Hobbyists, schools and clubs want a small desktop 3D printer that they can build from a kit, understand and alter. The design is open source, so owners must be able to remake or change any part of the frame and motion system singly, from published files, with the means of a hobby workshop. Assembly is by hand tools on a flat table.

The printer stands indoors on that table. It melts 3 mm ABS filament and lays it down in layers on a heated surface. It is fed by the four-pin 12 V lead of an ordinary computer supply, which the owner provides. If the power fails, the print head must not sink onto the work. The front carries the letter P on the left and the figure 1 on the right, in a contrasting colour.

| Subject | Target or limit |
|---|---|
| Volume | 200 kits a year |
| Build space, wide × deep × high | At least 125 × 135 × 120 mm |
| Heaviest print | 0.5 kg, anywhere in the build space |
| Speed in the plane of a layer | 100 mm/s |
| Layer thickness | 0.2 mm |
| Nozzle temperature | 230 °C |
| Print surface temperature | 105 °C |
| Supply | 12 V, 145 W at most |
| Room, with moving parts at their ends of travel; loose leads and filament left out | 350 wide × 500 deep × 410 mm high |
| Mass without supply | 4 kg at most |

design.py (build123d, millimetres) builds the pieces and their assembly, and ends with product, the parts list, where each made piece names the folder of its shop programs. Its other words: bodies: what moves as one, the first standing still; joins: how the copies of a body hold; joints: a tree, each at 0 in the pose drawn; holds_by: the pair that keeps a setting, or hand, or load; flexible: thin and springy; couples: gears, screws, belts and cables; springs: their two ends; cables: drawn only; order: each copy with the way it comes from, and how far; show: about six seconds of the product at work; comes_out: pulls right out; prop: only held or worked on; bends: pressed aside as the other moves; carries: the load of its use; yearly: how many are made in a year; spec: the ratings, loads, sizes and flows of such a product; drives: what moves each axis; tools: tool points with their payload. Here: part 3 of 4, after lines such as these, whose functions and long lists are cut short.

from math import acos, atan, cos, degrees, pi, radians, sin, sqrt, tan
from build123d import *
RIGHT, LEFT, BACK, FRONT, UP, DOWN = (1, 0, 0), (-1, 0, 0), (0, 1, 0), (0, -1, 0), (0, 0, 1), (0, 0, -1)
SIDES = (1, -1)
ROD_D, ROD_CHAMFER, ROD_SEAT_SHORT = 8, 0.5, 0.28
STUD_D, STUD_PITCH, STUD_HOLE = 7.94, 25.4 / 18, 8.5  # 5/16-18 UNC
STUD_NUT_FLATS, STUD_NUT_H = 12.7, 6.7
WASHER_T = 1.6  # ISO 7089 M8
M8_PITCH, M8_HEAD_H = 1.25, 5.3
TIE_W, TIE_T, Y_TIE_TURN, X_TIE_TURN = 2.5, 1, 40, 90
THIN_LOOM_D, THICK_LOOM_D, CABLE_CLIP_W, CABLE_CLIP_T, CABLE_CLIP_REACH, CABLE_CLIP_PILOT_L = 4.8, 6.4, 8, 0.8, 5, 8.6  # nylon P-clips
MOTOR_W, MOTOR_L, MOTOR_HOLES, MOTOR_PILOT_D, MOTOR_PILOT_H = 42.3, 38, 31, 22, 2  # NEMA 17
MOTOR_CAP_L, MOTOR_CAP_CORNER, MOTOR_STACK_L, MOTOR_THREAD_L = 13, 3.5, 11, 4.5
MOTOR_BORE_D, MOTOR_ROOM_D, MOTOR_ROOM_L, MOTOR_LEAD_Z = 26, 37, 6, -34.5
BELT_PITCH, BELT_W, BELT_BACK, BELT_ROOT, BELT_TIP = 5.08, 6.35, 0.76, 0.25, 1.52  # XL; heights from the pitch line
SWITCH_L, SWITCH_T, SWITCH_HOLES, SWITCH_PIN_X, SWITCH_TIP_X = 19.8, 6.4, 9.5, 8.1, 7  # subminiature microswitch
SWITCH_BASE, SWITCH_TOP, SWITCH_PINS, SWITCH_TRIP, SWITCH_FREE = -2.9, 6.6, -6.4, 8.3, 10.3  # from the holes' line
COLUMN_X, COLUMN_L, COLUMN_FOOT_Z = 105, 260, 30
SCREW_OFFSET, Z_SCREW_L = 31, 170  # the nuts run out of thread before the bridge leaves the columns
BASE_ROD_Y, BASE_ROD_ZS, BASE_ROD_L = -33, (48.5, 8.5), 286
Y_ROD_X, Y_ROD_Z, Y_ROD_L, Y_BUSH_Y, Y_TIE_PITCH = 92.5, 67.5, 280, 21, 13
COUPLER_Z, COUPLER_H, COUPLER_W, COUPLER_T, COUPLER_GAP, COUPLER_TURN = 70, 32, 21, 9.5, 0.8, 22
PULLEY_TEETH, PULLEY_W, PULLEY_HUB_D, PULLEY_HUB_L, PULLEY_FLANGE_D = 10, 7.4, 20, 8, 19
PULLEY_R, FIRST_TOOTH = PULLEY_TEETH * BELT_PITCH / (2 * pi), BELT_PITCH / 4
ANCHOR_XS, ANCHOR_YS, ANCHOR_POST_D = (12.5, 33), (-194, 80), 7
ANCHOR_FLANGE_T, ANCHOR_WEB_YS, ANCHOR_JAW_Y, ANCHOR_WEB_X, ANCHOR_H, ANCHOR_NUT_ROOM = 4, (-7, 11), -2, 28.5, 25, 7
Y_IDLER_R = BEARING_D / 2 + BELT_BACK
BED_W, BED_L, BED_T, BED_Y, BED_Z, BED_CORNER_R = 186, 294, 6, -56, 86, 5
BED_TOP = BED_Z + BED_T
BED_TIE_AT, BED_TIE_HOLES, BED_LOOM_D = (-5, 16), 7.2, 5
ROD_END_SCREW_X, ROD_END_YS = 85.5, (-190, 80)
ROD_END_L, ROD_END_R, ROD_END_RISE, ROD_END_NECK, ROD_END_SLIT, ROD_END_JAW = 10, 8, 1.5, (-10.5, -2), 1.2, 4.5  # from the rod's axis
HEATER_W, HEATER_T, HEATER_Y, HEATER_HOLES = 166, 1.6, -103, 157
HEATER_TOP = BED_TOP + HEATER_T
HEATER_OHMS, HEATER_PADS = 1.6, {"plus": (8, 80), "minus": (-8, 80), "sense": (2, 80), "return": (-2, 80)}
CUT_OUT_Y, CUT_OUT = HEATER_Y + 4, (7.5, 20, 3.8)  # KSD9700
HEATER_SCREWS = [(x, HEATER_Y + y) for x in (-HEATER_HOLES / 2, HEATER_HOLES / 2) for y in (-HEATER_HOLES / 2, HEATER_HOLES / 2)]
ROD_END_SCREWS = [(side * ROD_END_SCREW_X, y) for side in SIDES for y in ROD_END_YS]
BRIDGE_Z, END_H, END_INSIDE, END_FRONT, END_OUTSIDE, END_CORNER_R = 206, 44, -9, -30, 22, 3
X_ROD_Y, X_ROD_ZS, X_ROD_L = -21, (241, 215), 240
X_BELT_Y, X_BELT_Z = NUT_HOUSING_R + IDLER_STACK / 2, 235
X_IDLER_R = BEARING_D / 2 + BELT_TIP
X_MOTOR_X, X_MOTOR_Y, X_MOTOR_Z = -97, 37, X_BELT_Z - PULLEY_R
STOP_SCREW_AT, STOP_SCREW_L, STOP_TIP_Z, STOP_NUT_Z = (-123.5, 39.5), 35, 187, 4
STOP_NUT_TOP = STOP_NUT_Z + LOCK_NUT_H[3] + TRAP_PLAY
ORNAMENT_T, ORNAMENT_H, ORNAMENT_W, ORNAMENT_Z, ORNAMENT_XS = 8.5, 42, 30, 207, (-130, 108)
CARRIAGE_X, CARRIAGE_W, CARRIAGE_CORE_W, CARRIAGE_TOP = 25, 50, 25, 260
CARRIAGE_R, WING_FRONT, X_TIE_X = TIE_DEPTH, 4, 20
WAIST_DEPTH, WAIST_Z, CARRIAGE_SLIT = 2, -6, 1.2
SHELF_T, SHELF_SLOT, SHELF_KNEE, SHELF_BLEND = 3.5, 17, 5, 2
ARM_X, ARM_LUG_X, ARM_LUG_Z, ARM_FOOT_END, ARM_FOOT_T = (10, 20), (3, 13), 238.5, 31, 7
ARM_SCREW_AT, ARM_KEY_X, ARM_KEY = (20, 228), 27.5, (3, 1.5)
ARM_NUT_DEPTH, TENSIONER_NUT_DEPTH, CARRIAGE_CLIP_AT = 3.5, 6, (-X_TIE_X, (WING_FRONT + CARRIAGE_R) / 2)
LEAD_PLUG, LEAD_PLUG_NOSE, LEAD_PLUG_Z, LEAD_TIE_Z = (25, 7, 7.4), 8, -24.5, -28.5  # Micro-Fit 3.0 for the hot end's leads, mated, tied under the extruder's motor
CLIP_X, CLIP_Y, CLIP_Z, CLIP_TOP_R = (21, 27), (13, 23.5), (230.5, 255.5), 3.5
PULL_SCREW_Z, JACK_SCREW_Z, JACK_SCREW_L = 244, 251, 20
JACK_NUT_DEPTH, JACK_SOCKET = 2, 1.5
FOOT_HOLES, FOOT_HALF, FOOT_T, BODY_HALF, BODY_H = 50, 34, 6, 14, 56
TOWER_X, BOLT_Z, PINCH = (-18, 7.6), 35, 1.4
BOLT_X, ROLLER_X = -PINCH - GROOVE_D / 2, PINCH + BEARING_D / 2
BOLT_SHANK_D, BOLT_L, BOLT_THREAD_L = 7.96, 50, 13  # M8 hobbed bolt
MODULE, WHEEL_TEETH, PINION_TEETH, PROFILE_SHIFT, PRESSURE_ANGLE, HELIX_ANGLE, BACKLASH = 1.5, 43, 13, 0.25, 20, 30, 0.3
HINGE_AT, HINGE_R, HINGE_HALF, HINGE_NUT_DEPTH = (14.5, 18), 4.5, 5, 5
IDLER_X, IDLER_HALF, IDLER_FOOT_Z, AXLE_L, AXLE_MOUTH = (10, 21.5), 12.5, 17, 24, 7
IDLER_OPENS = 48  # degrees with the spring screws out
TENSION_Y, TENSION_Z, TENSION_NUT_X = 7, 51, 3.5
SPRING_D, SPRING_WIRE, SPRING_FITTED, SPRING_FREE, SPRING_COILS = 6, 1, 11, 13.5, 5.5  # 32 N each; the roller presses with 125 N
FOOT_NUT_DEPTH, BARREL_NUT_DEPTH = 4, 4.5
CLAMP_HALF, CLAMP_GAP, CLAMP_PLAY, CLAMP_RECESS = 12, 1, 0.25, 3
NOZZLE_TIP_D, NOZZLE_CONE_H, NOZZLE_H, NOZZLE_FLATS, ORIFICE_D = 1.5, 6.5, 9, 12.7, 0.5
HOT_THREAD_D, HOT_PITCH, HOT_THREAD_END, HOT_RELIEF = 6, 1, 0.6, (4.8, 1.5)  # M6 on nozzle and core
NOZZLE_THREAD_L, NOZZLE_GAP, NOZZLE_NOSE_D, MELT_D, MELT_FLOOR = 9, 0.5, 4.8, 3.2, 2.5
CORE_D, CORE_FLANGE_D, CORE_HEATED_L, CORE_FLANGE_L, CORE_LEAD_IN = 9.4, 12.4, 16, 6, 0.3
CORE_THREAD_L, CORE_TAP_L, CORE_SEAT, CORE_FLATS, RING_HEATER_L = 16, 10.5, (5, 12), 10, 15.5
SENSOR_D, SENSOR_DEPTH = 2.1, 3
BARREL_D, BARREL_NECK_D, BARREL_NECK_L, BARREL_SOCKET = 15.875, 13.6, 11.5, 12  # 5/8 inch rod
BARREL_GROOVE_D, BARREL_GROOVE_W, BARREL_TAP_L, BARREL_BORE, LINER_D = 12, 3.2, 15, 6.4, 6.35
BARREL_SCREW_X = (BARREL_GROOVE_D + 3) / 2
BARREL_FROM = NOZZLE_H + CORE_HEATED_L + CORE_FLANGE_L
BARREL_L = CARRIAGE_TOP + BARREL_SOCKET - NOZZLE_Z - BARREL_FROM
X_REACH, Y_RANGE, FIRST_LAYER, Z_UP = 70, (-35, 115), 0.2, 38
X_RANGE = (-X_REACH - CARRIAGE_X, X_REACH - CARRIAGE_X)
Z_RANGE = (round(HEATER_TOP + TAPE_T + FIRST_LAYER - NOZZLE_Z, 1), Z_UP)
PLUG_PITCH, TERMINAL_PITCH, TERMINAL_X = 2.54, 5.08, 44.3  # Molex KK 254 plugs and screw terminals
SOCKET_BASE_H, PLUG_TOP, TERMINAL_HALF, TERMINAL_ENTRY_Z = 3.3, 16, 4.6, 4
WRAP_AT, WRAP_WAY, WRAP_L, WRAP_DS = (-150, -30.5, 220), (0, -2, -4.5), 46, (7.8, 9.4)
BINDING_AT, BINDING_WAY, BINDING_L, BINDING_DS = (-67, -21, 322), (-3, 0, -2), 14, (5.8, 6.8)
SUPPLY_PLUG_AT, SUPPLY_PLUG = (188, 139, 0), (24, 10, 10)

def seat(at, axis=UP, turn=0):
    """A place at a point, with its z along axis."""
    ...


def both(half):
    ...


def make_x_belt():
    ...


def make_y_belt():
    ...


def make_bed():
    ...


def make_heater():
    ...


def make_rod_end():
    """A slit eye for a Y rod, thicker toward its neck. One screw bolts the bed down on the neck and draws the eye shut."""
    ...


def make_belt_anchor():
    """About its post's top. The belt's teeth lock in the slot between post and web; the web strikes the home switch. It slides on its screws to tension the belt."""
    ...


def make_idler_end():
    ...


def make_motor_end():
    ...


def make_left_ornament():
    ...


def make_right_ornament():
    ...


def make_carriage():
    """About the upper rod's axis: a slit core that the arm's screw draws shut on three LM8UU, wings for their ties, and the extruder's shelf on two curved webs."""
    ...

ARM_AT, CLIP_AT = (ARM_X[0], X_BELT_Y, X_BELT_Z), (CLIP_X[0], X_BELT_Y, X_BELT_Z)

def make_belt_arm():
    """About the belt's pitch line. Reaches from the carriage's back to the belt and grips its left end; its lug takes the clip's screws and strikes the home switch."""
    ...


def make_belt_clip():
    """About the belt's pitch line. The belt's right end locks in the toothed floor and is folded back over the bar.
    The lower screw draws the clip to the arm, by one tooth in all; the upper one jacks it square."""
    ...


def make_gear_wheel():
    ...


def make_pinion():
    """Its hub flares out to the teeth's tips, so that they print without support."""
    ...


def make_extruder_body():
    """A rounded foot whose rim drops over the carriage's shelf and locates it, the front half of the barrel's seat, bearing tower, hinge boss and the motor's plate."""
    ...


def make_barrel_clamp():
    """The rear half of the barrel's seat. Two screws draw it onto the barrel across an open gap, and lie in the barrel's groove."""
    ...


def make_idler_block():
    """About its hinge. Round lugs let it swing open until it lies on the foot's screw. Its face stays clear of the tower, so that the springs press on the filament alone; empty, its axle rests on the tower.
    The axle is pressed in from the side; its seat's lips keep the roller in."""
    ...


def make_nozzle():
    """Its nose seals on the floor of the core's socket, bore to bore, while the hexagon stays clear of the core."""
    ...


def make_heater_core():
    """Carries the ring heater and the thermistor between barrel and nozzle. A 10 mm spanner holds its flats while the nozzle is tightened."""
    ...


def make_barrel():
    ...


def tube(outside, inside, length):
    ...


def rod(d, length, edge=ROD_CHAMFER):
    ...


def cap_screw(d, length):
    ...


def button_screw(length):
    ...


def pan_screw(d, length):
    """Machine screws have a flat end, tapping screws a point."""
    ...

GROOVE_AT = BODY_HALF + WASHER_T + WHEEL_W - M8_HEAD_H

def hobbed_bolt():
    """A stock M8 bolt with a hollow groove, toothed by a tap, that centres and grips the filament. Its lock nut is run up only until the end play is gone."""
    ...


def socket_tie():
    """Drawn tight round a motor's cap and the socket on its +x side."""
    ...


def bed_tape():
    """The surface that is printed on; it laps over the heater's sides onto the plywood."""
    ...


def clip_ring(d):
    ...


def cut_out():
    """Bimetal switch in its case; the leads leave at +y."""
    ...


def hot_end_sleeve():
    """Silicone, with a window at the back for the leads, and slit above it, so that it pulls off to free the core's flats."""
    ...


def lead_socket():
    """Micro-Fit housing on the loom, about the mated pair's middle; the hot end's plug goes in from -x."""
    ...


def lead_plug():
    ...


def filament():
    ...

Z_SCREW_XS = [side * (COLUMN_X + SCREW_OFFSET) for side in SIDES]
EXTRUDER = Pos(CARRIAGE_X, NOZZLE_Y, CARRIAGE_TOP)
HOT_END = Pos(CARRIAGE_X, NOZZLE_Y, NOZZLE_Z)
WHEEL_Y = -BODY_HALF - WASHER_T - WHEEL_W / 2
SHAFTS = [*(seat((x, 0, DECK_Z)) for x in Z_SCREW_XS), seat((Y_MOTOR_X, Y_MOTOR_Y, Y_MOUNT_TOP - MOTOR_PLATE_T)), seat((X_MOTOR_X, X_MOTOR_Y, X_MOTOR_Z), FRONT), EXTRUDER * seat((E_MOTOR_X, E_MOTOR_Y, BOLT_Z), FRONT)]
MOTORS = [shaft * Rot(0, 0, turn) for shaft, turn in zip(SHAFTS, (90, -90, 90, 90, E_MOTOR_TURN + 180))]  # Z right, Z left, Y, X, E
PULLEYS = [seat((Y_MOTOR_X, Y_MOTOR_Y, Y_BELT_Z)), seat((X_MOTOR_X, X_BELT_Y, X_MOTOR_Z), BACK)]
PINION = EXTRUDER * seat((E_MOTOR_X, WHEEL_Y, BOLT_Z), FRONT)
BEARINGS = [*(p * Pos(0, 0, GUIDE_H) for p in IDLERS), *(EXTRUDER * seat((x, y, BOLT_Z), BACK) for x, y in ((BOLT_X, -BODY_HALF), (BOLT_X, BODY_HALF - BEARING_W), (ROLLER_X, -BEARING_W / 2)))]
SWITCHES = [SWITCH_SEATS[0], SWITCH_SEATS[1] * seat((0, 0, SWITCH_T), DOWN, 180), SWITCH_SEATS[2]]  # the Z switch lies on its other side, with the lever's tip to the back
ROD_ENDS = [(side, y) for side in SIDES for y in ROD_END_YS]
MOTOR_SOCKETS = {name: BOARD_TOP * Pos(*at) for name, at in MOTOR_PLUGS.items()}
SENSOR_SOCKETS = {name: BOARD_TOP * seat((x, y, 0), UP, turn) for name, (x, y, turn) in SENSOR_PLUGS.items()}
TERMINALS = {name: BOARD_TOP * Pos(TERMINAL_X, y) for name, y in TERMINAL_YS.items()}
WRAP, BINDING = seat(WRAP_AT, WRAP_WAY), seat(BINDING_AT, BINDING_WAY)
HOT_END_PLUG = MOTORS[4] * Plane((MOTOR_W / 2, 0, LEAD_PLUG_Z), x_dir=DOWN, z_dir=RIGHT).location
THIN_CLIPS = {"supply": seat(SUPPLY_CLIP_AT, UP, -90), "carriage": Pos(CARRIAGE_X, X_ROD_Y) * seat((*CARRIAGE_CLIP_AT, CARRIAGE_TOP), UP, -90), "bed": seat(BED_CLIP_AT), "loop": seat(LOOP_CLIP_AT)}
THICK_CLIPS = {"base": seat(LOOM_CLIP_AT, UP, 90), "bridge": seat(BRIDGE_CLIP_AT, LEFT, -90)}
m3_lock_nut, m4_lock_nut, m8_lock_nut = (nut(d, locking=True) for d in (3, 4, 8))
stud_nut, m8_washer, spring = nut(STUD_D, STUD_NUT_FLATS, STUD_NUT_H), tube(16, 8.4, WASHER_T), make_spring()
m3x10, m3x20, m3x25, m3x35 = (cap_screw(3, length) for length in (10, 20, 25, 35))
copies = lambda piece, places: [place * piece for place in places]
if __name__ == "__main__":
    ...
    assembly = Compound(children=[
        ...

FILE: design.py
        HOT_END_PLUG * lead_socket(),  # Hot end socket-1
        HOT_END_PLUG * lead_plug(),  # Hot end plug-1
        MOTORS[4] * Pos(0, 0, LEAD_TIE_Z) * socket_tie(),  # Socket tie-1
        WRAP * tube(*WRAP_DS[::-1], WRAP_L),  # Cable wrap-1
        BINDING * tube(*BINDING_DS[::-1], BINDING_L),  # Loop binding-1
        Pos(0, BED_Y, BED_Z) * make_bed(),  # Bed-1
        Pos(0, HEATER_Y, BED_TOP) * make_heater(),  # Bed heater-1
        Pos(0, HEATER_Y, HEATER_TOP) * bed_tape(),  # Bed tape-1
        Pos(0, CUT_OUT_Y, BED_TOP) * cut_out(),  # Thermal cut-out-1
        *copies(cap_screw(3, 12), [Pos(x, y, HEATER_TOP) for x, y in HEATER_SCREWS]),  # Heater screw
        *copies(m3_lock_nut, [seat((x, y, BED_Z), DOWN, 30) for x, y in HEATER_SCREWS]),  # Heater nut
        *copies(rod(ROD_D, Y_ROD_L), [seat((side * Y_ROD_X, ROD_END_YS[0] - ROD_END_L / 2, Y_ROD_Z), BACK) for side in SIDES]),  # Y rod
        *copies(make_rod_end(), [seat((side * Y_ROD_X, y, Y_ROD_Z), UP, 90 - 90 * side) for side, y in ROD_ENDS]),  # Rod end
        *copies(pan_screw(3, 35), [Pos(*at, BED_TOP) for at in ROD_END_SCREWS]),  # Rod end screw
        *copies(m3_lock_nut, [seat((*at, Y_ROD_Z - ROD_END_JAW), DOWN, 30) for at in ROD_END_SCREWS]),  # Rod end nut
        *copies(make_belt_anchor(), [Pos(ANCHOR_XS[0], y, BED_Z) for y in ANCHOR_YS]),  # Belt anchor
        *copies(pan_screw(3, 16), [Pos(x, y, BED_TOP) for x in ANCHOR_XS for y in ANCHOR_YS]),  # Anchor screw
        *copies(m3_lock_nut, [seat((x, y, BED_Z - ANCHOR_FLANGE_T), DOWN, 30) for x in ANCHOR_XS for y in ANCHOR_YS]),  # Anchor nut
        PULLEYS[0] * make_y_belt(),  # Y belt-1
        Pos(-COLUMN_X, 0, BRIDGE_Z) * make_motor_end(),  # Bridge motor end-1
        Pos(COLUMN_X, 0, BRIDGE_Z) * make_idler_end(),  # Bridge idler end-1
        seat((ORNAMENT_XS[0], END_FRONT, ORNAMENT_Z), FRONT) * make_left_ornament(),  # Left ornament-1
        seat((ORNAMENT_XS[1], END_FRONT, ORNAMENT_Z), FRONT) * make_right_ornament(),  # Right ornament-1
        *copies(rod(ROD_D, X_ROD_L), [seat((-X_ROD_L / 2, X_ROD_Y, z), RIGHT) for z in X_ROD_ZS]),  # X rod
        *copies(stud_nut, [seat((x, 0, BRIDGE_Z), UP, 30) for x in Z_SCREW_XS]),  # Z nut
        seat((*STOP_SCREW_AT, STOP_TIP_Z + STOP_SCREW_L)) * pan_screw(3, STOP_SCREW_L),  # Z stop screw-1
        seat((*STOP_SCREW_AT, BRIDGE_Z + STOP_NUT_TOP), DOWN, 30) * m3_lock_nut,  # Z stop nut-1
        seat((X_MOTOR_X, X_BELT_Y, X_MOTOR_Z), FRONT) * make_x_belt(),  # X belt-1
        Pos(CARRIAGE_X, X_ROD_Y, X_ROD_ZS[0]) * make_carriage(),  # X carriage-1

        Pos(*ARM_AT) * make_belt_arm(),  # Belt arm-1
        seat((ARM_SCREW_AT[0], X_ROD_Y - CARRIAGE_R + WAIST_DEPTH, ARM_SCREW_AT[1]), FRONT) * pan_screw(4, 30),  # Arm screw-1
        seat((ARM_SCREW_AT[0], X_ROD_Y + CARRIAGE_R + ARM_FOOT_T - ARM_NUT_DEPTH, ARM_SCREW_AT[1]), BACK) * m4_lock_nut,  # Arm nut-1
        Pos(*CLIP_AT) * make_belt_clip(),  # Belt clip-1
        seat((CLIP_X[1], X_BELT_Y, PULL_SCREW_Z), RIGHT) * m3x25,  # Tensioner screw-1
        seat((ARM_LUG_X[0] + TENSIONER_NUT_DEPTH, X_BELT_Y, PULL_SCREW_Z), LEFT, 30) * m3_lock_nut,  # Tensioner nut-1
        seat((ARM_LUG_X[1] - JACK_SOCKET + JACK_SCREW_L, X_BELT_Y, JACK_SCREW_Z), RIGHT) * pan_screw(3, JACK_SCREW_L),  # Jack screw-1
        seat((CLIP_X[0] + JACK_NUT_DEPTH, X_BELT_Y, JACK_SCREW_Z), LEFT, 30) * m3_lock_nut,  # Jack nut-1
        EXTRUDER * make_extruder_body(),  # Extruder body-1
        *copies(button_screw(20), [EXTRUDER * seat((x, 0, -SHELF_T), DOWN) for x in both(FOOT_HOLES / 2)]),  # Foot screw
        *copies(m4_lock_nut, [EXTRUDER * Pos(x, 0, FOOT_T - FOOT_NUT_DEPTH) for x in both(FOOT_HOLES / 2)]),  # Foot nut
        PINION * make_pinion(),  # Pinion-1
        EXTRUDER * seat((BOLT_X, WHEEL_Y, BOLT_Z), FRONT) * make_gear_wheel(),  # Gear wheel-1
        EXTRUDER * seat((BOLT_X, -GROOVE_AT, BOLT_Z), FRONT, 30) * hobbed_bolt(),  # Drive bolt-1
        *copies(m8_washer, [EXTRUDER * seat((BOLT_X, y, BOLT_Z), way) for y, way in ((-BODY_HALF, FRONT), (BODY_HALF, BACK))]),  # Bolt washer
        EXTRUDER * seat((BOLT_X, BODY_HALF + WASHER_T, BOLT_Z), BACK) * m8_lock_nut,  # Bolt lock nut-1
        EXTRUDER * Pos(HINGE_AT[0], 0, HINGE_AT[1]) * make_idler_block(),  # Idler block-1
        EXTRUDER * seat((ROLLER_X, -AXLE_L / 2, BOLT_Z), BACK) * rod(ROD_D, AXLE_L, 0.8),  # Idler axle-1
        EXTRUDER * seat((HINGE_AT[0], IDLER_HALF, HINGE_AT[1]), BACK) * m3x25,  # Hinge screw-1
        EXTRUDER * seat((HINGE_AT[0], HINGE_NUT_DEPTH - IDLER_HALF, HINGE_AT[1]), FRONT, 30) * m3_lock_nut,  # Hinge nut-1
        *copies(spring, [EXTRUDER * seat((IDLER_X[1], y, TENSION_Z), RIGHT) for y in both(TENSION_Y)]),  # Idler spring
        *copies(m3x35, [EXTRUDER * seat((IDLER_X[1] + SPRING_FITTED, y, TENSION_Z), RIGHT) for y in both(TENSION_Y)]),  # Spring screw
        *copies(m3_lock_nut, [EXTRUDER * seat((TENSION_NUT_X, y, TENSION_Z), LEFT, 30) for y in both(TENSION_Y)]),  # Spring nut
        HOT_END * Pos(0, 0, BARREL_FROM) * make_barrel(),  # Hot end barrel-1
        HOT_END * Pos(0, 0, BARREL_FROM + CORE_THREAD_L) * tube(LINER_D, MELT_D, BARREL_L - CORE_THREAD_L),  # Liner-1
        HOT_END * Pos(0, 0, NOZZLE_H) * make_heater_core(),  # Heater core-1
        HOT_END * Pos(0, 0, NOZZLE_H + CORE_HEATED_L - RING_HEATER_L) * tube(CORE_FLANGE_D, CORE_D + 0.05, RING_HEATER_L),  # Ceramic heater-1
        HOT_END * seat((0, CORE_FLANGE_D / 2 - SENSOR_DEPTH, BARREL_FROM - CORE_FLANGE_L / 2), BACK) * rod(2, 3.5),  # Hot end thermistor-1
        HOT_END * make_nozzle(),  # Nozzle-1
        HOT_END * Pos(0, 0, NOZZLE_H) * hot_end_sleeve(),  # Hot end sleeve-1
        EXTRUDER * make_barrel_clamp(),  # Barrel clamp-1
        *copies(m3x25, [EXTRUDER * seat((x, BODY_HALF - CLAMP_RECESS, BARREL_SOCKET / 2), BACK) for x in both(BARREL_SCREW_X)]),  # Barrel screw
        *copies(m3_lock_nut, [EXTRUDER * seat((x, BARREL_NUT_DEPTH - BODY_HALF, BARREL_SOCKET / 2), FRONT) for x in both(BARREL_SCREW_X)]),  # Barrel nut
        HOT_END * filament(),  # Filament-1
    ])


# ======== The product
def named(piece, *numbers):
    return [f"{piece}-{n}" for n in numbers]


def span(piece, first, last):
    return named(piece, *range(first, last + 1))


def point(place):
    return [round(v, 3) for v in place.position]


def motor_case(n):
    return [*(f"Motor {part}-{n}" for part in ("front cap", "stator", "winding", "rear cap")), *named("Motor bearing", 2 * n - 1, 2 * n)]


def bushing(*numbers):
    return named("Linear bushing", *numbers) + named("Bushing cage", *numbers)


def bearing(n):
    return [f"Bearing inner ring-{n}", f"Bearing outer ring-{n}"]


def switch(n):
    return [f"Home switch-{n}", f"Switch lever-{n}"]


def put(copies, way=None, travel=60):
    step = {"put": [copies] if isinstance(copies, str) else copies}
    return step if way is None else {**step, "in_place": way} if isinstance(way, str) else {**step, "from": list(way), "travel": travel}


def group(name, *steps):
    return {"group": name, "steps": list(steps)}


def hinge(name, on, place, **more):
    return {"name": name, "type": "hinge", "on": on, "moves": name, "at": point(place), "axis": [round(v, 6) for v in place.z_axis.direction], **more}


def printed(folder, finish="#efe2bd plastic"):
    return {"folder": folder, "material": "ABS", "finish": finish}


def thread(male, d, pitch, start, end):
    return {"male": male, "d": d, "pitch": round(pitch, 3), "from": start, "to": end}


def stud(length):
    return {"bought": f"threaded rod 5/16-18 UNC x {length}", "material": "steel", "finish": "zinc steel", "threads": [thread(True, STUD_D, STUD_PITCH, [0, 0, 0], [0, 0, length])]}


def shaft(length):
    return {"bought": f"hardened and ground linear shaft 8 h6 x {length}", "material": "hardened shaft steel", "finish": "chrome"}


def motor_part(material, finish, grams, **more):
    return {"bought": "NEMA 17 stepper motor 42 x 38, 1.8 deg, 1.2 A, 0.36 N m", "material": material, "finish": finish, "grams": grams, **more}


def standard(name, finish="zinc steel"):
    return {"bought": name, "finish": finish}


def idler_steps(n, out):
    stack = [put(f"Belt guide-{2 * n - 1}", out), put(bearing(n), out), put(f"Belt guide-{2 * n}", out), put(f"Idler washer-{n}", out), put(f"Idler bolt-{n}", out)]
    return [*stack, put(f"Idler washer-{n + 3}", DOWN), put(f"Idler nut-{n}", DOWN)] if out == UP else [put(f"Idler nut-{n}", DOWN), *stack]


def hub_group(name, wheel, n, slot):
    return group(name, put(wheel), put(f"Hub nut-{n}", slot, 20), put(f"Set screw-{n}", RIGHT, 20))


def foot_steps(n):
    return [put(motor_case(n) + [f"Motor rotor-{n}"], DOWN), put(named("Motor screw", 2 * n - 1, 2 * n), UP), put(bushing(2 * n - 1), UP), put(bushing(2 * n), UP), put(span("Bushing tie", 4 * n - 3, 4 * n), "tied")]


def coupler_steps(n):
    out = Vector(1, 0, 0).rotate(Axis.Z, COUPLER_TURN)
    return [group(f"Z screw {n}", put(f"Coupler half-{2 * n - 1}"), put(span("Coupler nut", 4 * n - 3, 4 * n), out, 20), put(f"Z screw-{n}", -out, 20), put(f"Coupler half-{2 * n}", -out, 20),
                  put(span("Coupler screw", 4 * n - 3, 4 * n), -out, 30)), put(f"@Z screw {n}", UP, 30)]


def clamp_steps(faces, way, travel, nut_first=False):
    steps = [put(named("Base washer", *faces), way, travel), put(named("Base nut", *faces), way, travel)]
    return steps[::-1] if nut_first else steps


# Rails: 12 V, 12 A at most from an ATX supply through its plug, two wires a pole and a 15 A fuse; 5 V and 3.3 V from regulators on the controller.
# X, Y and extruder motors: an A4988 with a heat sink each, 1.2 A, four wires. Both Z motors: one more, 0.6 A and four wires each.
# Bed heater (7.5 A cold, 67 W at 105 C; 16 AWG, through its cut-out) and hot end heater (2.5 A; 20 AWG, through a 4 A fuse of its own and the plug under the extruder's motor): a MOSFET and a screw terminal each.
# Two thermistors: analogue inputs; the firmware turns a heater off if its reading is out of range or doesn't follow. Three home switches: digital inputs.
# There is no brake, encoder, fan or stop button; the supply's switch cuts the drives. The loops to bed, bridge and carriage are each gripped at both ends, by a tie or a clip that their wires fill.
WIRE_D, HOT_WIRE_D, HEAVY_WIRE_D, BED_WIRE_D, WIRE_PITCH = 1.3, 1.8, 2, 2.5, 1.4  # 24, 20, 18 and 16 AWG
RED_WIRE, YELLOW_WIRE, BLACK_WIRE, WHITE_WIRE, GREEN_WIRE = (f"{colour} plastic" for colour in ("#b3202a", "#e0b418", "black", "white", "#2d5a32"))
PHASES = (RED_WIRE, YELLOW_WIRE, GREEN_WIRE, BLACK_WIRE)
SLOTS = {1: [(0, 0)], 2: [(-0.5, 0), (0.5, 0)], 4: [(-0.5, -0.5), (0.5, -0.5), (0.5, 0.5), (-0.5, 0.5)]}


def leads(body, place, pitch, count):
    """Where a row of wires leaves a part: spaced along the place's x, heading along its z."""
    return [[body, point(place * Pos(pitch * (k - (count - 1) / 2), 0, 0)), [round(v, 3) for v in place.z_axis.direction]] for k in range(count)]


def run(body, *points, spread=1, shift=(0, 0), way=None):
    """Points of a route on one body. shift: the place of its wires in a larger bundle; spread: how loosely they lie."""
    return [(body, Vector(at), spread, shift, way) for at in points]


def clipped(body, clip, d, side, shift=(0, 0)):
    ring = clip * Pos(clip_ring(d)[0], 0, clip_ring(d)[1])
    return run(body, *(point(ring * Pos(0, side * y)) for y in both(CABLE_CLIP_W / 2)), spread=0.82, shift=shift, way=ring.y_axis.direction * side)


def wires(finishes, starts, route, ends, d=WIRE_D):
    centres = [Vector(starts[0][1]), *(step[1] for step in route), Vector(ends[0][1])]
    across, paths = Vector(1, 0.3, 0.2), [[start] for start in starts]
    for (body, at, spread, shift, way), before, after in zip(route, centres, centres[2:]):
        ahead = way or ((after - at).normalized() + (at - before).normalized()).normalized()
        across = Vector(1, 1, 1) if any(shift) else across
        across = (across - ahead * across.dot(ahead)).normalized()
        for path, slot in zip(paths, SLOTS[len(starts)]):
            offset = (across * (slot[0] + shift[0]) + ahead.cross(across) * (slot[1] + shift[1])) * spread * d * WIRE_PITCH / WIRE_D
            path.append([body, point(Pos(at + offset)), *([point(Pos(way))] if way else [])])
    return [{"d": d, "finish": finish, "through": path + [[*end[:2], [-v for v in end[2]]]]} for finish, path, end in zip(finishes, paths, ends)]


def motor_leads(body, n):
    return leads(body, MOTORS[n - 1] * seat((0, MOTOR_W / 2 + 1.5, MOTOR_LEAD_Z), BACK), WIRE_PITCH, 4)


def switch_leads(body, n):
    return leads(body, SWITCHES[n - 1] * seat((0, SWITCH_PINS, SWITCH_T / 2), FRONT), 2 * SWITCH_PIN_X, 2)


def plug_leads(place, ways):
    return leads("base", place * Pos(0, 0, PLUG_TOP), PLUG_PITCH, ways)


def terminal_leads(name, rise=0):
    """Minus, then plus."""
    return leads("base", TERMINALS[name] * seat((TERMINAL_HALF - 0.5, 0, TERMINAL_ENTRY_Z + rise), RIGHT), TERMINAL_PITCH, 2)


def hanging(shift, loop=((-150, -68, 156), (-150, -77, 134), (-150, -68, 108))):
    """Through the bridge's clip and the wrap, in a loop down to the base's clip, and in between the base rods."""
    return [*run("bridge", (-153, 16, 238), shift=shift), *clipped("bridge", THICK_CLIPS["bridge"], THICK_LOOM_D, -1, shift),
            *run("bridge", (-152, -21, 232), shift=shift), *run("bridge", *(point(WRAP * Pos(0, 0, z)) for z in (0, WRAP_L)), shift=shift, way=WRAP.z_axis.direction),
            *run("bridge", *loop, spread=2.2, shift=shift),
            *run("base", (-146, -47, 76), (-148, -50, 44), (-149, -66, 17), (-134, -82, 8), (-117, -73, 14), shift=shift), *clipped("base", THICK_CLIPS["base"], THICK_LOOM_D, -1, shift),
            *run("base", (-83, -59, 21), (-82, -42, 28), shift=shift)]


def from_carriage(in_clip, shift):
    """From the carriage's clip in a bound loop ahead of the column, to the clip on the motor end that keeps it off the Z screw."""
    return [*run("carriage", (19, -23, 266), shift=in_clip), *clipped("carriage", THIN_CLIPS["carriage"], THIN_LOOM_D, -1, in_clip),
            *run("carriage", (-12, -17, 270), (-30, -18, 298), (-50, -21, 316), shift=in_clip),
            *run("carriage", *(point(BINDING * Pos(0, 0, z)) for z in (0, BINDING_L)), shift=in_clip, way=BINDING.z_axis.direction),
            *run("carriage", (-86, -20, 298), shift=in_clip), *run("bridge", (-110, -17, 266), shift=in_clip), *clipped("bridge", THIN_CLIPS["loop"], THIN_LOOM_D, 1, in_clip),
            *run("bridge", (-121, 11, 254), (-133, 18, 254), (-147, 20, 250), shift=in_clip), *hanging(shift)]


def from_bed(shift):
    """Through the tie behind the bed's window, and in a rolling loop behind the base to the clip on the board holder."""
    x, y = BED_TIE_AT
    return [*run("bed", (x, 0, 82.5), shift=shift), *run("bed", *((x, y + u, BED_Z - BED_LOOM_D / 2) for u in both(TIE_W)), spread=0.82, shift=shift, way=Vector(BACK)),
            *run("bed", (x, 60, 81), (x, 92, 74), (-3, 103, 54), shift=shift), *run("base", (0, 86, 31), shift=shift),
            *clipped("base", THIN_CLIPS["bed"], THIN_LOOM_D, -1, shift), *run("base", (8, 39, 30), shift=shift)]


def plug_end(side, row):
    """A pair of the hot end's plug (-1) or socket (1): the heater's in one row, the thermistor's in the other."""
    return leads("carriage", HOT_END_PLUG * seat((side * LEAD_PLUG[0] / 2, 0, LEAD_PLUG[2] / 2 + 1.5 * row), (side, 0, 0)), 3, 2)


TO_BED_TERMINAL = run("base", (20, 28, 31), (28, 18, 26), (22, 15, 16))
HEATER_LEADS = {name: ["bed", [x, HEATER_Y + y, BED_TOP], list(DOWN)] for name, (x, y) in HEATER_PADS.items()}
CUT_OUT_LEADS = leads("bed", seat((0, CUT_OUT_Y + CUT_OUT[1], BED_TOP - CUT_OUT[2] / 2), BACK), 3.5, 2)
SUPPLY_LEADS = [lead for side in SIDES for lead in leads("base", Pos(*SUPPLY_PLUG_AT) * seat((0, side * 2.1, SUPPLY_PLUG[2] / 2), LEFT, -90 * side), 4.2, 2)]  # round the plug: minus, plus, plus, minus
CABLES = [
    *wires(PHASES, motor_leads("base", 1), run("base", (100, -2, 22), (91, -13, 30), (85, -25, 35), (76, -29, 27), (60, -26, 19), (20, -25, 22), (-22, -22, 36)), plug_leads(MOTOR_SOCKETS["right Z"], 4)),
    *wires(PHASES, motor_leads("base", 2), run("base", (-98, 0, 22), (-86, -3, 33), (-62, -8, 39)), plug_leads(MOTOR_SOCKETS["left Z"], 4)),
    *wires(PHASES, motor_leads("base", 3), run("base", (24, -3, 28), (0, -9, 39), (-16, -13, 39)), plug_leads(MOTOR_SOCKETS["Y"], 4)),
    *wires(PHASES, motor_leads("bridge", 4), [*run("bridge", (-138, 64, 230), (-149, 38, 234)), *hanging((1, 1)), *run("base", (-72, -25, 37))], plug_leads(MOTOR_SOCKETS["X"], 4)),
    *wires(PHASES, motor_leads("carriage", 5), [*run("carriage", (17, -33, 279), (25, -27, 273)), *from_carriage((0, 0), (-1, -1)), *run("base", (-79, -24, 37))], plug_leads(MOTOR_SOCKETS["E"], 4)),
    *wires((RED_WIRE, BLACK_WIRE), switch_leads("base", 1), run("base", (44, -44, 62), (52, -48, 53), (46, -49, 40), (33, -44, 32), (8, -28, 34), (-8, -18, 37)), plug_leads(SENSOR_SOCKETS["Y switch"], 2)),
    *wires((RED_WIRE, BLACK_WIRE), switch_leads("base", 2), run("base", (-127, 33, 60), (-127, 38, 40), (-114, 49, 32), (-97, 45, 35), (-89, 35, 37)), plug_leads(SENSOR_SOCKETS["Z switch"], 2)),
    *wires((WHITE_WIRE, BLACK_WIRE), switch_leads("bridge", 3), [*run("bridge", (-117, 22, 254), (-136, 25, 250)), *hanging((1, -0.5), [(-150, -44, 156), (-150, -38, 120)]), *run("base", (-84, -15, 42), (-85, 6, 40))], plug_leads(SENSOR_SOCKETS["X switch"], 2)),
    *wires((RED_WIRE, RED_WIRE), leads("carriage", HOT_END * seat((0, CORE_FLANGE_D / 2, NOZZLE_H + CORE_HEATED_L - 3), BACK), 2 * WIRE_PITCH, 2),
           run("carriage", (19, -48, 216), (8, -43, 224), (0, -42, 240), (-14, -52, 253), (-28, -63, 265)), plug_end(-1, -1), HOT_WIRE_D),
    *wires((RED_WIRE, RED_WIRE), plug_end(1, -1), [*run("carriage", (-27, -23, 278), (4, -23, 280), (21, -22, 275)), *from_carriage((0, 0.8), (-0.7, 0.3)), *run("base", (-62, -27, 31), (0, -23, 29), (23, -10, 22), (21, 2, 16))],
           terminal_leads("hot end"), HOT_WIRE_D),
    *wires((YELLOW_WIRE, BLACK_WIRE), leads("carriage", HOT_END * seat((0, CORE_FLANGE_D / 2 + 0.5, BARREL_FROM - CORE_FLANGE_L / 2), BACK), WIRE_PITCH, 2),
           run("carriage", (19, -49, 221), (7, -46, 226), (-2, -45, 240), (-17, -53, 252), (-32, -62, 264)), plug_end(-1, 1)),
    *wires((YELLOW_WIRE, BLACK_WIRE), plug_end(1, 1), [*run("carriage", (-28, -22, 274), (4, -22, 276), (20, -20, 274)), *from_carriage((0, -1.4), (-1, 1.5)), *run("base", (-80, -15, 45), (-82, 12, 42))], plug_leads(SENSOR_SOCKETS["hot end"], 2)),
    *wires([BLACK_WIRE], [HEATER_LEADS["minus"]], [*run("bed", (-8, -17, 83)), *from_bed((-0.5, 0)), *TO_BED_TERMINAL], terminal_leads("bed")[:1], BED_WIRE_D),
    *wires([RED_WIRE], CUT_OUT_LEADS[:1], [*run("bed", (-2, -62, 83), (-4, -40, 80), (-5, -20, 79)), *from_bed((0.5, 0)), *TO_BED_TERMINAL], terminal_leads("bed")[1:], BED_WIRE_D),
    *wires([RED_WIRE], CUT_OUT_LEADS[1:], run("bed", (3, -62, 83), (6, -40, 79), (8, -27, 81)), [HEATER_LEADS["plus"]], BED_WIRE_D),
    *(cable for name, side, pin in zip(("sense", "return"), SIDES, plug_leads(SENSOR_SOCKETS["bed"], 2))
      for cable in wires([WHITE_WIRE], [HEATER_LEADS[name]], [*run("bed", (side - 1, -17, 84)), *from_bed((0, 1.4 * side)), *run("base", (12, 20, 37), (3, -4, 41), shift=(0, side / 2))], [pin])),
    *wires((BLACK_WIRE, YELLOW_WIRE, YELLOW_WIRE, BLACK_WIRE), terminal_leads("supply", -1.1) + terminal_leads("supply", 1.1)[::-1],
           [*clipped("base", THIN_CLIPS["supply"], THIN_LOOM_D, 1), *run("base", (41, 36, 13), (53, 63, 6), (75, 92, 3), (112, 125, 3), (146, 145, 3), (170, 141, 4))], SUPPLY_LEADS, HEAVY_WIRE_D),
]

STUD_NUT = {"bought": "hexagon nut 5/16-18 UNC", "material": "steel", "finish": "zinc steel", "threads": [thread(False, STUD_D, STUD_PITCH, [0, 0, 0], [0, 0, STUD_NUT_H])]}
BLACK_SCREW, RED = "blackened steel", "#b81c20 plastic"
BELT_TURN = 360 / (PULLEY_TEETH * BELT_PITCH)
MOTOR_RATED, MOTOR_PEAK = 0.24, 0.36  # N m, running and holding
FEED_GAIN = 0.9 * WHEEL_TEETH / PINION_TEETH  # the printed gears pass nine tenths
BELT_FORCE = {"rated": round(MOTOR_RATED / PULLEY_R * 1000), "peak": round(MOTOR_PEAK / PULLEY_R * 1000), "speed": 100}
SPRING_SCREWS, SPRING_SCREW_OUT = ("front", "rear"), 90 * 360
SPRING_ENDS = [[point(EXTRUDER * Pos(IDLER_X[1] + x, y, TENSION_Z)) for x in (0, SPRING_FITTED)] for y in both(TENSION_Y)]

product = {
    "name": "Printrbot open-source 3D printer",
    "yearly": 200,
    "pieces": {
        "Right base block": printed("base_block_right"), "Left base block": printed("base_block_left"), "Y motor mount": printed("y_motor_mount"),
        "Coupler half": printed("coupler_half"), "Pulley": printed("pulley", "black plastic"), "Belt guide": printed("belt_guide"),
        "Z switch holder": printed("z_switch_holder"), "Board holder": printed("board_holder"),
        "Rod end": printed("rod_end", "black plastic"), "Belt anchor": printed("belt_anchor"),
        "Bridge motor end": printed("motor_end"), "Bridge idler end": printed("idler_end"),
        "Left ornament": printed("left_ornament", RED), "Right ornament": printed("right_ornament", RED),
        "X carriage": printed("carriage"), "Belt arm": printed("belt_arm"), "Belt clip": printed("belt_clip"),
        "Extruder body": printed("extruder_body"), "Barrel clamp": printed("barrel_clamp"), "Idler block": printed("idler_block"), "Gear wheel": printed("gear_wheel"), "Pinion": printed("pinion"),
        "Bed": {"folder": "bed", "material": "plywood", "finish": "maple"},
        "Bed heater": {"folder": "heater", "material": "FR4", "finish": "#c0241a plastic"},
        "Controller": {"folder": "controller", "material": "FR4", "finish": "green plastic"},
        "Idler spring": {"folder": "spring", "material": "stainless steel 304", "finish": "stainless steel"},
        "Hot end barrel": {"folder": "barrel", "material": "PEEK", "finish": "#96784e plastic",
                           "threads": [thread(False, HOT_THREAD_D, HOT_PITCH, [0, 0, 0], [0, 0, BARREL_TAP_L])]},
        "Heater core": {"folder": "heater_core", "material": "brass C360", "finish": "brass", "threads": [
            thread(False, HOT_THREAD_D, HOT_PITCH, [0, 0, 0], [0, 0, CORE_TAP_L]), thread(True, HOT_THREAD_D, HOT_PITCH, [0, 0, BARREL_FROM - NOZZLE_H + HOT_RELIEF[1]], [0, 0, BARREL_FROM - NOZZLE_H + CORE_THREAD_L])]},
        "Nozzle": {"folder": "nozzle", "material": "brass C360", "finish": "brass", "threads": [thread(True, HOT_THREAD_D, HOT_PITCH, [0, 0, NOZZLE_H - NOZZLE_GAP + HOT_RELIEF[1]], [0, 0, NOZZLE_H + NOZZLE_THREAD_L])]},
        "Motor front cap": motor_part("aluminium", "aluminium", 40, threads=[thread(False, 3, 0.5, [x, y, 0], [x, y, -MOTOR_THREAD_L]) for x in both(MOTOR_HOLES / 2) for y in both(MOTOR_HOLES / 2)]),
        "Motor stator": motor_part("steel", "black paint", 75), "Motor winding": motor_part("copper", "copper", 32), "Motor rear cap": motor_part("aluminium", "aluminium", 44),
        "Motor bearing": motor_part("steel", "steel", 5), "Motor rotor": motor_part("steel", "steel", 50),
        "Base rod": stud(BASE_ROD_L), "Z screw": stud(Z_SCREW_L), "Base nut": STUD_NUT, "Z nut": STUD_NUT,
        "Column rod": shaft(COLUMN_L), "X rod": shaft(X_ROD_L), "Y rod": shaft(Y_ROD_L),
        "Linear bushing": {"bought": "LM8UU linear ball bushing", "material": "steel", "finish": "steel", "grams": 8},
        "Bushing cage": {"bought": "LM8UU linear ball bushing", "material": "steel", "finish": "black rubber", "grams": 5},  # steel balls in a polymer cage
        "Bearing inner ring": {"bought": "BEARING 608"}, "Bearing outer ring": {"bought": "BEARING 608"},
        "X belt": {"bought": "toothed belt XL 025, 5.08 mm pitch, open, 533 long", "material": "rubber", "finish": "black rubber"},
        "Y belt": {"bought": "toothed belt XL 025, 5.08 mm pitch, open, 398 long", "material": "rubber", "finish": "black rubber"},
        **{name: {"bought": f"cable tie 2.5 x {length}", "material": "PA6", "finish": f"{colour} plastic"} for name, length, colour in (("Bushing tie", 100, "black"), ("Carriage tie", 100, "black"), ("Socket tie", 200, "black"), ("Bed lead tie", 100, "white"))},
        "Home switch": {"bought": "lever microswitch SS-5GL, 5 A", "material": "PBT-GF30", "finish": "black plastic"},
        "Switch lever": {"bought": "lever microswitch SS-5GL, 5 A", "material": "stainless spring steel 301", "finish": "stainless steel", "flexible": True},
        # Header and plug are sold singly and held by their friction lock; they are listed as one mated unit
        **{f"{use} {half}": {"bought": f"Molex KK 254 header and plug, {ways}-way, 4 A", "material": "PA6", "finish": "white plastic"} for use, ways in (("Motor", 4), ("Sensor", 2)) for half in ("socket", "plug")},
        **{f"Hot end {half}": {"bought": "Molex Micro-Fit 3.0 wire-to-wire socket and plug, 4-way, 5 A", "material": "PA6", "finish": "black plastic"} for half in ("socket", "plug")},
        "Stepper driver": {"bought": "Pololu A4988 stepper driver carrier", "material": "FR4", "finish": "green plastic", "grams": 2.5},
        "Driver heat sink": {"bought": "finned heat sink 9 x 9 x 12 with thermal tape", "material": "aluminium", "finish": "aluminium"},
        "Screw terminal": {"bought": "screw terminal MKDS 1.5, 2-way, 5.08 mm, 17.5 A", "material": "PA6", "finish": "green plastic"},
        "Supply plug": {"bought": "Mini-Fit Jr plug for an ATX 12 V lead, 4-way, 2 x 9 A", "material": "PA6", "finish": "white plastic"},
        **{f"{size} cable clip": {"bought": f"nylon P-clip {d} mm", "material": "PA6", "finish": "black plastic"} for size, d in (("Small", THIN_LOOM_D), ("Large", THICK_LOOM_D))},
        "Thermal cut-out": {"bought": "bimetal thermal cut-out KSD9700, opens at 120 C, 10 A", "material": "PBT-GF30", "finish": "white plastic"},
        "Bed tape": {"bought": "self-adhesive polyimide tape 0.1 thick, 260 C, cut from the roll", "material": "polyimide", "finish": "#c22c14 plastic", "grams": 3.8},
        "Drive bolt": {"bought": f"hobbed bolt M8 x {BOLT_L} for Wade's extruder", "material": "steel", "finish": "zinc steel", "threads": [thread(True, 8, M8_PITCH, [0, 0, -BOLT_L], [0, 0, BOLT_THREAD_L - BOLT_L])]},
        "Cable wrap": {"bought": "cable wrap 7 mm", "material": "PVC", "finish": "white plastic"},
        "Loop binding": {"bought": "cable wrap 5 mm", "material": "PVC", "finish": "white plastic"},
        "Liner": {"bought": "PTFE tube 1/4 x 1/8 inch", "material": "PTFE", "finish": "white plastic"},  # cut 0.5 longer, so that the extruder presses it on the core; drawn as fitted
        "Ceramic heater": {"bought": "ceramic ring heater 12 V 30 W", "material": "ceramic", "finish": "white ceramic"},
        "Hot end thermistor": {"bought": "glass bead NTC thermistor 100 k, set in high-temperature cement", "material": "glass", "finish": "clear"},
        "Hot end sleeve": {"bought": "silicone insulating sleeve", "material": "silicone", "finish": "#b8241e rubber"},
        "Filament": {"bought": "ABS filament 3 mm", "material": "ABS", "finish": "#ff7a00 plastic", "prop": True},
        "Base washer": standard("ISO7089 M8"), "Bolt washer": standard("ISO7089 M8"), "Idler axle": standard(f"ISO2338 8x{AXLE_L}", "steel"),
        "Idler washer": standard("ISO7089 M8"), "Idler bolt": standard("ISO4017 M8x30"), "Idler nut": standard("ISO7040 M8"), "Bolt lock nut": standard("ISO7040 M8"),
        "Motor screw": standard("ISO4762 M3x10", BLACK_SCREW), "Short motor screw": standard("ISO4762 M3x8", BLACK_SCREW), "Heater screw": standard("ISO4762 M3x12", BLACK_SCREW),
        "Set screw": standard("ISO4026 M3x6 with a nylon locking patch", BLACK_SCREW), "Hub nut": standard("ISO4032 M3"),
        "Coupler screw": standard("ISO4762 M3x20"), "Tensioner screw": standard("ISO4762 M3x25", BLACK_SCREW), "Hinge screw": standard("ISO4762 M3x25"), "Barrel screw": standard("ISO4762 M3x25"),
        "Spring screw": standard("ISO4762 M3x35"), "Z stop screw": standard("ISO7045 M3x35"), "Arm screw": standard("ISO7045 M4x30"), "Foot screw": standard("ISO7380 M4x20"),
        "Rod end screw": standard("ISO7045 M3x35"), "Jack screw": standard(f"ISO7045 M3x{JACK_SCREW_L}"), "Anchor screw": standard("ISO7045 M3x16"),
        "Switch screw": standard("TAPPING 2.2x13"), "Holder screw": standard("TAPPING 2.9x16"), "Board screw": standard("TAPPING 2.9x9.5"),
        "Clip screw": standard("TAPPING 2.9x9.5"),
        **{f"{where} nut": standard("ISO10511 M3") for where in ("Coupler", "Heater", "Rod end", "Anchor", "Tensioner", "Jack", "Spring", "Barrel", "Z stop", "Hinge")},
        "Arm nut": standard("ISO10511 M4"), "Foot nut": standard("ISO10511 M4"),
    },

    # The belts travel with bed and carriage, but are listed with the bodies that carry their wheels
    # What is set by hand (belt clip, anchors, extruder motor, Z stop screw) is listed as tightened
    # The bed is bolted solid; it is trammed across by the two Z screws, and along by shims under the heater's screws
    # The cable wrap and the loop's binding hang on their wires, and are listed with bridge and carriage
    "bodies": {
        "base": ["Right base block-1"],
        "bed": ["Bed-1", "Bed heater-1", "Bed tape-1", "Thermal cut-out-1", "Bed lead tie-1",
                *(c for piece in ("Heater screw", "Heater nut", "Rod end", "Rod end screw", "Rod end nut", "Anchor screw", "Anchor nut") for c in span(piece, 1, 4)),
                *(c for piece in ("Y rod", "Belt anchor") for c in span(piece, 1, 2))],
        "bridge": ["Bridge motor end-1", "Bridge idler end-1", "Left ornament-1", "Right ornament-1", "X rod-1", "X rod-2", "Z nut-1", "Z nut-2", "Z stop screw-1", "Z stop nut-1", "X belt-1", "Cable wrap-1", *bushing(5, 6, 7, 8),
                   *motor_case(4), *span("Short motor screw", 5, 6), "Small cable clip-4", "Clip screw-4", "Large cable clip-2", "Clip screw-6",
                   "Belt guide-5", "Belt guide-6", "Bearing inner ring-3", "Idler washer-3", "Idler bolt-3", "Idler nut-3", *switch(3), "Switch screw-5", "Switch screw-6"],
        "carriage": ["X carriage-1", *bushing(9, 10, 11), "Carriage tie-1", "Carriage tie-2", "Belt arm-1", "Belt clip-1", "Arm screw-1", "Arm nut-1", "Tensioner screw-1", "Tensioner nut-1", "Jack screw-1", "Jack nut-1",
                     "Extruder body-1", *motor_case(5), *span("Motor screw", 5, 7), "Small cable clip-2", "Clip screw-2", "Bearing outer ring-4", "Bearing outer ring-5", "Filament-1",
                     "Barrel clamp-1", "Hot end socket-1", "Hot end plug-1", "Socket tie-1", "Loop binding-1",
                     *(c for piece in ("Foot screw", "Foot nut", "Spring nut", "Barrel screw", "Barrel nut") for c in span(piece, 1, 2)),
                     "Hot end barrel-1", "Liner-1", "Heater core-1", "Ceramic heater-1", "Hot end thermistor-1", "Nozzle-1", "Hot end sleeve-1"],
        **{f"{name} Z screw": [f"Motor rotor-{n}", f"Z screw-{n}", *named("Coupler half", 2 * n - 1, 2 * n), *span("Coupler screw", 4 * n - 3, 4 * n), *span("Coupler nut", 4 * n - 3, 4 * n)] for n, name in ((1, "right"), (2, "left"))},
        "Y pulley": ["Motor rotor-3", "Pulley-1", "Hub nut-1", "Set screw-1"],
        "X pulley": ["Motor rotor-4", "Pulley-2", "Hub nut-2", "Set screw-2"],
        "pinion": ["Motor rotor-5", "Pinion-1", "Hub nut-3", "Set screw-3"],
        "feed": ["Drive bolt-1", "Gear wheel-1", "Bolt washer-1", "Bolt washer-2", "Bolt lock nut-1", "Bearing inner ring-4", "Bearing inner ring-5"],
        **{f"{name} spring screw": [f"Spring screw-{n}", f"Idler spring-{n}"] for n, name in enumerate(SPRING_SCREWS, 1)},
        "idler block": ["Idler block-1", "Idler axle-1", "Bearing inner ring-6", "Hinge screw-1", "Hinge nut-1"],
        "front Y idler": ["Bearing outer ring-1"], "rear Y idler": ["Bearing outer ring-2"], "X idler": ["Bearing outer ring-3"], "pinch roller": ["Bearing outer ring-6"],
    },
    "joins": [  # the couplers' halves, the carriage's slit core, the barrel between the extruder's body and its clamp, and the blocks on the base rods are clamped by their screws and nuts
        ["Column rod-1", "Right base block-1", "press"], ["Column rod-2", "Left base block-1", "press"],
        *([f"Bushing tie-{n}", f"Linear bushing-{(n + 1) // 2}", "tie"] for n in range(1, 9)), *([f"Bushing tie-{n}", "Right base block-1" if n < 5 else "Left base block-1", "tie"] for n in range(1, 9)),
        ["Carriage tie-1", "Linear bushing-10", "tie"], ["Carriage tie-2", "Linear bushing-9", "tie"],
        *([f"Rod end-{n}", f"Y rod-{(n + 1) // 2}", "clamp"] for n in range(1, 5)),
        *([copy, end, "press"] for end, n in (("Bridge idler end-1", 1), ("Bridge motor end-1", 2)) for copy in ("X rod-1", "X rod-2", *named("Linear bushing", 2 * n + 3, 2 * n + 4))),
        ["Bridge idler end-1", "Z nut-1", "rests"], ["Bridge motor end-1", "Z nut-2", "rests"],
        ["Left ornament-1", "Bridge motor end-1", "glue"], ["Right ornament-1", "Bridge idler end-1", "glue"],
        *([copy, "X carriage-1", "clamp"] for copy in span("Linear bushing", 9, 11)),
        *([copy, "Extruder body-1", "press"] for copy in span("Bearing outer ring", 4, 5)),
        ["Idler axle-1", "Idler block-1", "press"], ["Bearing inner ring-6", "Idler axle-1", "press"],
        ["Bed lead tie-1", "Bed-1", "tie"], ["Socket tie-1", "Hot end socket-1", "tie"], ["Socket tie-1", "Motor rear cap-5", "tie"],
        ["Bed tape-1", "Bed heater-1", "glue"], *([f"Driver heat sink-{n}", f"Stepper driver-{n}", "glue"] for n in range(1, 5)),  # both self-adhesive
        ["Hot end thermistor-1", "Heater core-1", "glue"], ["Thermal cut-out-1", "Bed heater-1", "glue"],  # ceramic cement, and silicone
        *([copy, "Controller-1", "solder"] for copy in span("Motor socket", 1, 5) + span("Sensor socket", 1, 5) + span("Screw terminal", 1, 3) + span("Stepper driver", 1, 4)),
    ],
    "joints": [
        {"name": "Y", "type": "slide", "on": "base", "moves": "bed", "at": [Y_ROD_X, 0, Y_ROD_Z], "axis": list(BACK), "range": list(Y_RANGE)},
        {"name": "Z", "type": "slide", "on": "base", "moves": "bridge", "at": [COLUMN_X, 0, BRIDGE_Z + END_H / 2], "axis": list(UP), "range": list(Z_RANGE), "comes_out": True},  # the columns are open at the top
        {"name": "X", "type": "slide", "on": "bridge", "moves": "carriage", "at": [CARRIAGE_X, X_ROD_Y, X_ROD_ZS[0]], "axis": list(RIGHT), "range": list(X_RANGE)},
        hinge("feed", "carriage", EXTRUDER * seat((BOLT_X, 0, BOLT_Z), BACK)),
        hinge("right Z screw", "base", SHAFTS[0]), hinge("left Z screw", "base", SHAFTS[1]), hinge("Y pulley", "base", PULLEYS[0]), hinge("X pulley", "bridge", PULLEYS[1]),
        hinge("pinion", "carriage", PINION * Rot(180, 0, 0)),
        hinge("front Y idler", "base", BEARINGS[0]), hinge("rear Y idler", "base", BEARINGS[1]), hinge("X idler", "bridge", BEARINGS[2]),
        *({"name": f"{name} spring screw", "type": "screw", "on": "carriage", "moves": f"{name} spring screw", "at": ends[1], "axis": list(RIGHT), "pitch": 0.5, "range": [0, SPRING_SCREW_OUT], "comes_out": True,
           "holds_by": [f"Spring screw-{n}", f"Spring nut-{n}"]} for n, (name, ends) in enumerate(zip(SPRING_SCREWS, SPRING_ENDS), 1)),
        hinge("idler block", "carriage", EXTRUDER * seat((HINGE_AT[0], 0, HINGE_AT[1]), BACK), range=[0, IDLER_OPENS], after={f"{name} spring screw": SPRING_SCREW_OUT for name in SPRING_SCREWS}),
        hinge("pinch roller", "idler block", BEARINGS[5]),
    ],
    "couples": [  # the belt also turns the front Y idler, and the filament the pinch roller; both are left free
        *({"follows": f"{name} Z screw", "drive": "Z", "ratio": -360 / STUD_PITCH, "between": [f"Z screw-{n}", f"Z nut-{n}"]} for n, name in ((1, "right"), (2, "left"))),
        {"follows": "Y pulley", "drive": "Y", "ratio": BELT_TURN, "between": ["Pulley-1", "Belt anchor-1"], "belt": "Y belt-1"},
        {"follows": "X pulley", "drive": "X", "ratio": BELT_TURN, "between": ["Pulley-2", "Belt arm-1"], "belt": "X belt-1"},
        {"follows": "rear Y idler", "drive": "Y", "ratio": -degrees(1 / Y_IDLER_R), "between": ["Bearing outer ring-2", "Belt anchor-2"], "belt": "Y belt-1"},
        {"follows": "X idler", "drive": "X", "ratio": degrees(1 / X_IDLER_R), "between": ["Bearing outer ring-3", "Belt clip-1"], "belt": "X belt-1"},
        {"follows": "pinion", "drive": "feed", "ratio": -WHEEL_TEETH / PINION_TEETH, "between": ["Pinion-1", "Gear wheel-1"]},
    ],
    "drives": [
        {"joint": "X", "by": ["Motor stator-4", "Motor rotor-4"], **BELT_FORCE},
        {"joint": "Y", "by": ["Motor stator-3", "Motor rotor-3"], **BELT_FORCE},
        {"joint": "Z", "by": ["Motor stator-1", "Motor rotor-1"], "rated": 200, "peak": 300, "speed": 3},  # both Z motors together, whose threads pass a fifth; only the right one is named
        {"joint": "feed", "by": ["Motor stator-5", "Motor rotor-5"], "rated": round(MOTOR_RATED * FEED_GAIN, 2), "peak": round(MOTOR_PEAK * FEED_GAIN, 2), "speed": 450},
    ],
    "tools": [{"on": "Nozzle-1", "at": point(HOT_END), "payload_kg": 0}],
    "carries": [{"on": ["Bed heater-1"], "newtons": 5}],  # a print of half a kilogram
    "springs": [{"copy": f"Idler spring-{n}", "from": ["idler block", ends[0]], "to": [f"{name} spring screw", ends[1]]} for n, (name, ends) in enumerate(zip(SPRING_SCREWS, SPRING_ENDS), 1)],
    "bends": [["Switch lever-1", "Belt anchor-1"], ["Switch lever-2", "Z stop screw-1"], ["Switch lever-3", "Belt arm-1"]],
    "cables": CABLES,
    "order": [
        group("right foot", put("Right base block-1"), *foot_steps(1)),
        group("left foot", put("Left base block-1"), *foot_steps(2), put("Z switch holder-1", LEFT), put(span("Holder screw", 1, 2), LEFT), put(switch(2), LEFT), put(span("Switch screw", 3, 4), LEFT)),
        hub_group("Y pulley", "Pulley-1", 1, UP),
        group("Y drive", put("Y motor mount-1"), *idler_steps(1, UP), *idler_steps(2, UP), put(motor_case(3) + ["Motor rotor-3"], DOWN, 90), put(span("Short motor screw", 1, 4), UP),
              put("@Y pulley", UP), put(switch(1), UP), put(span("Switch screw", 1, 2), UP)),
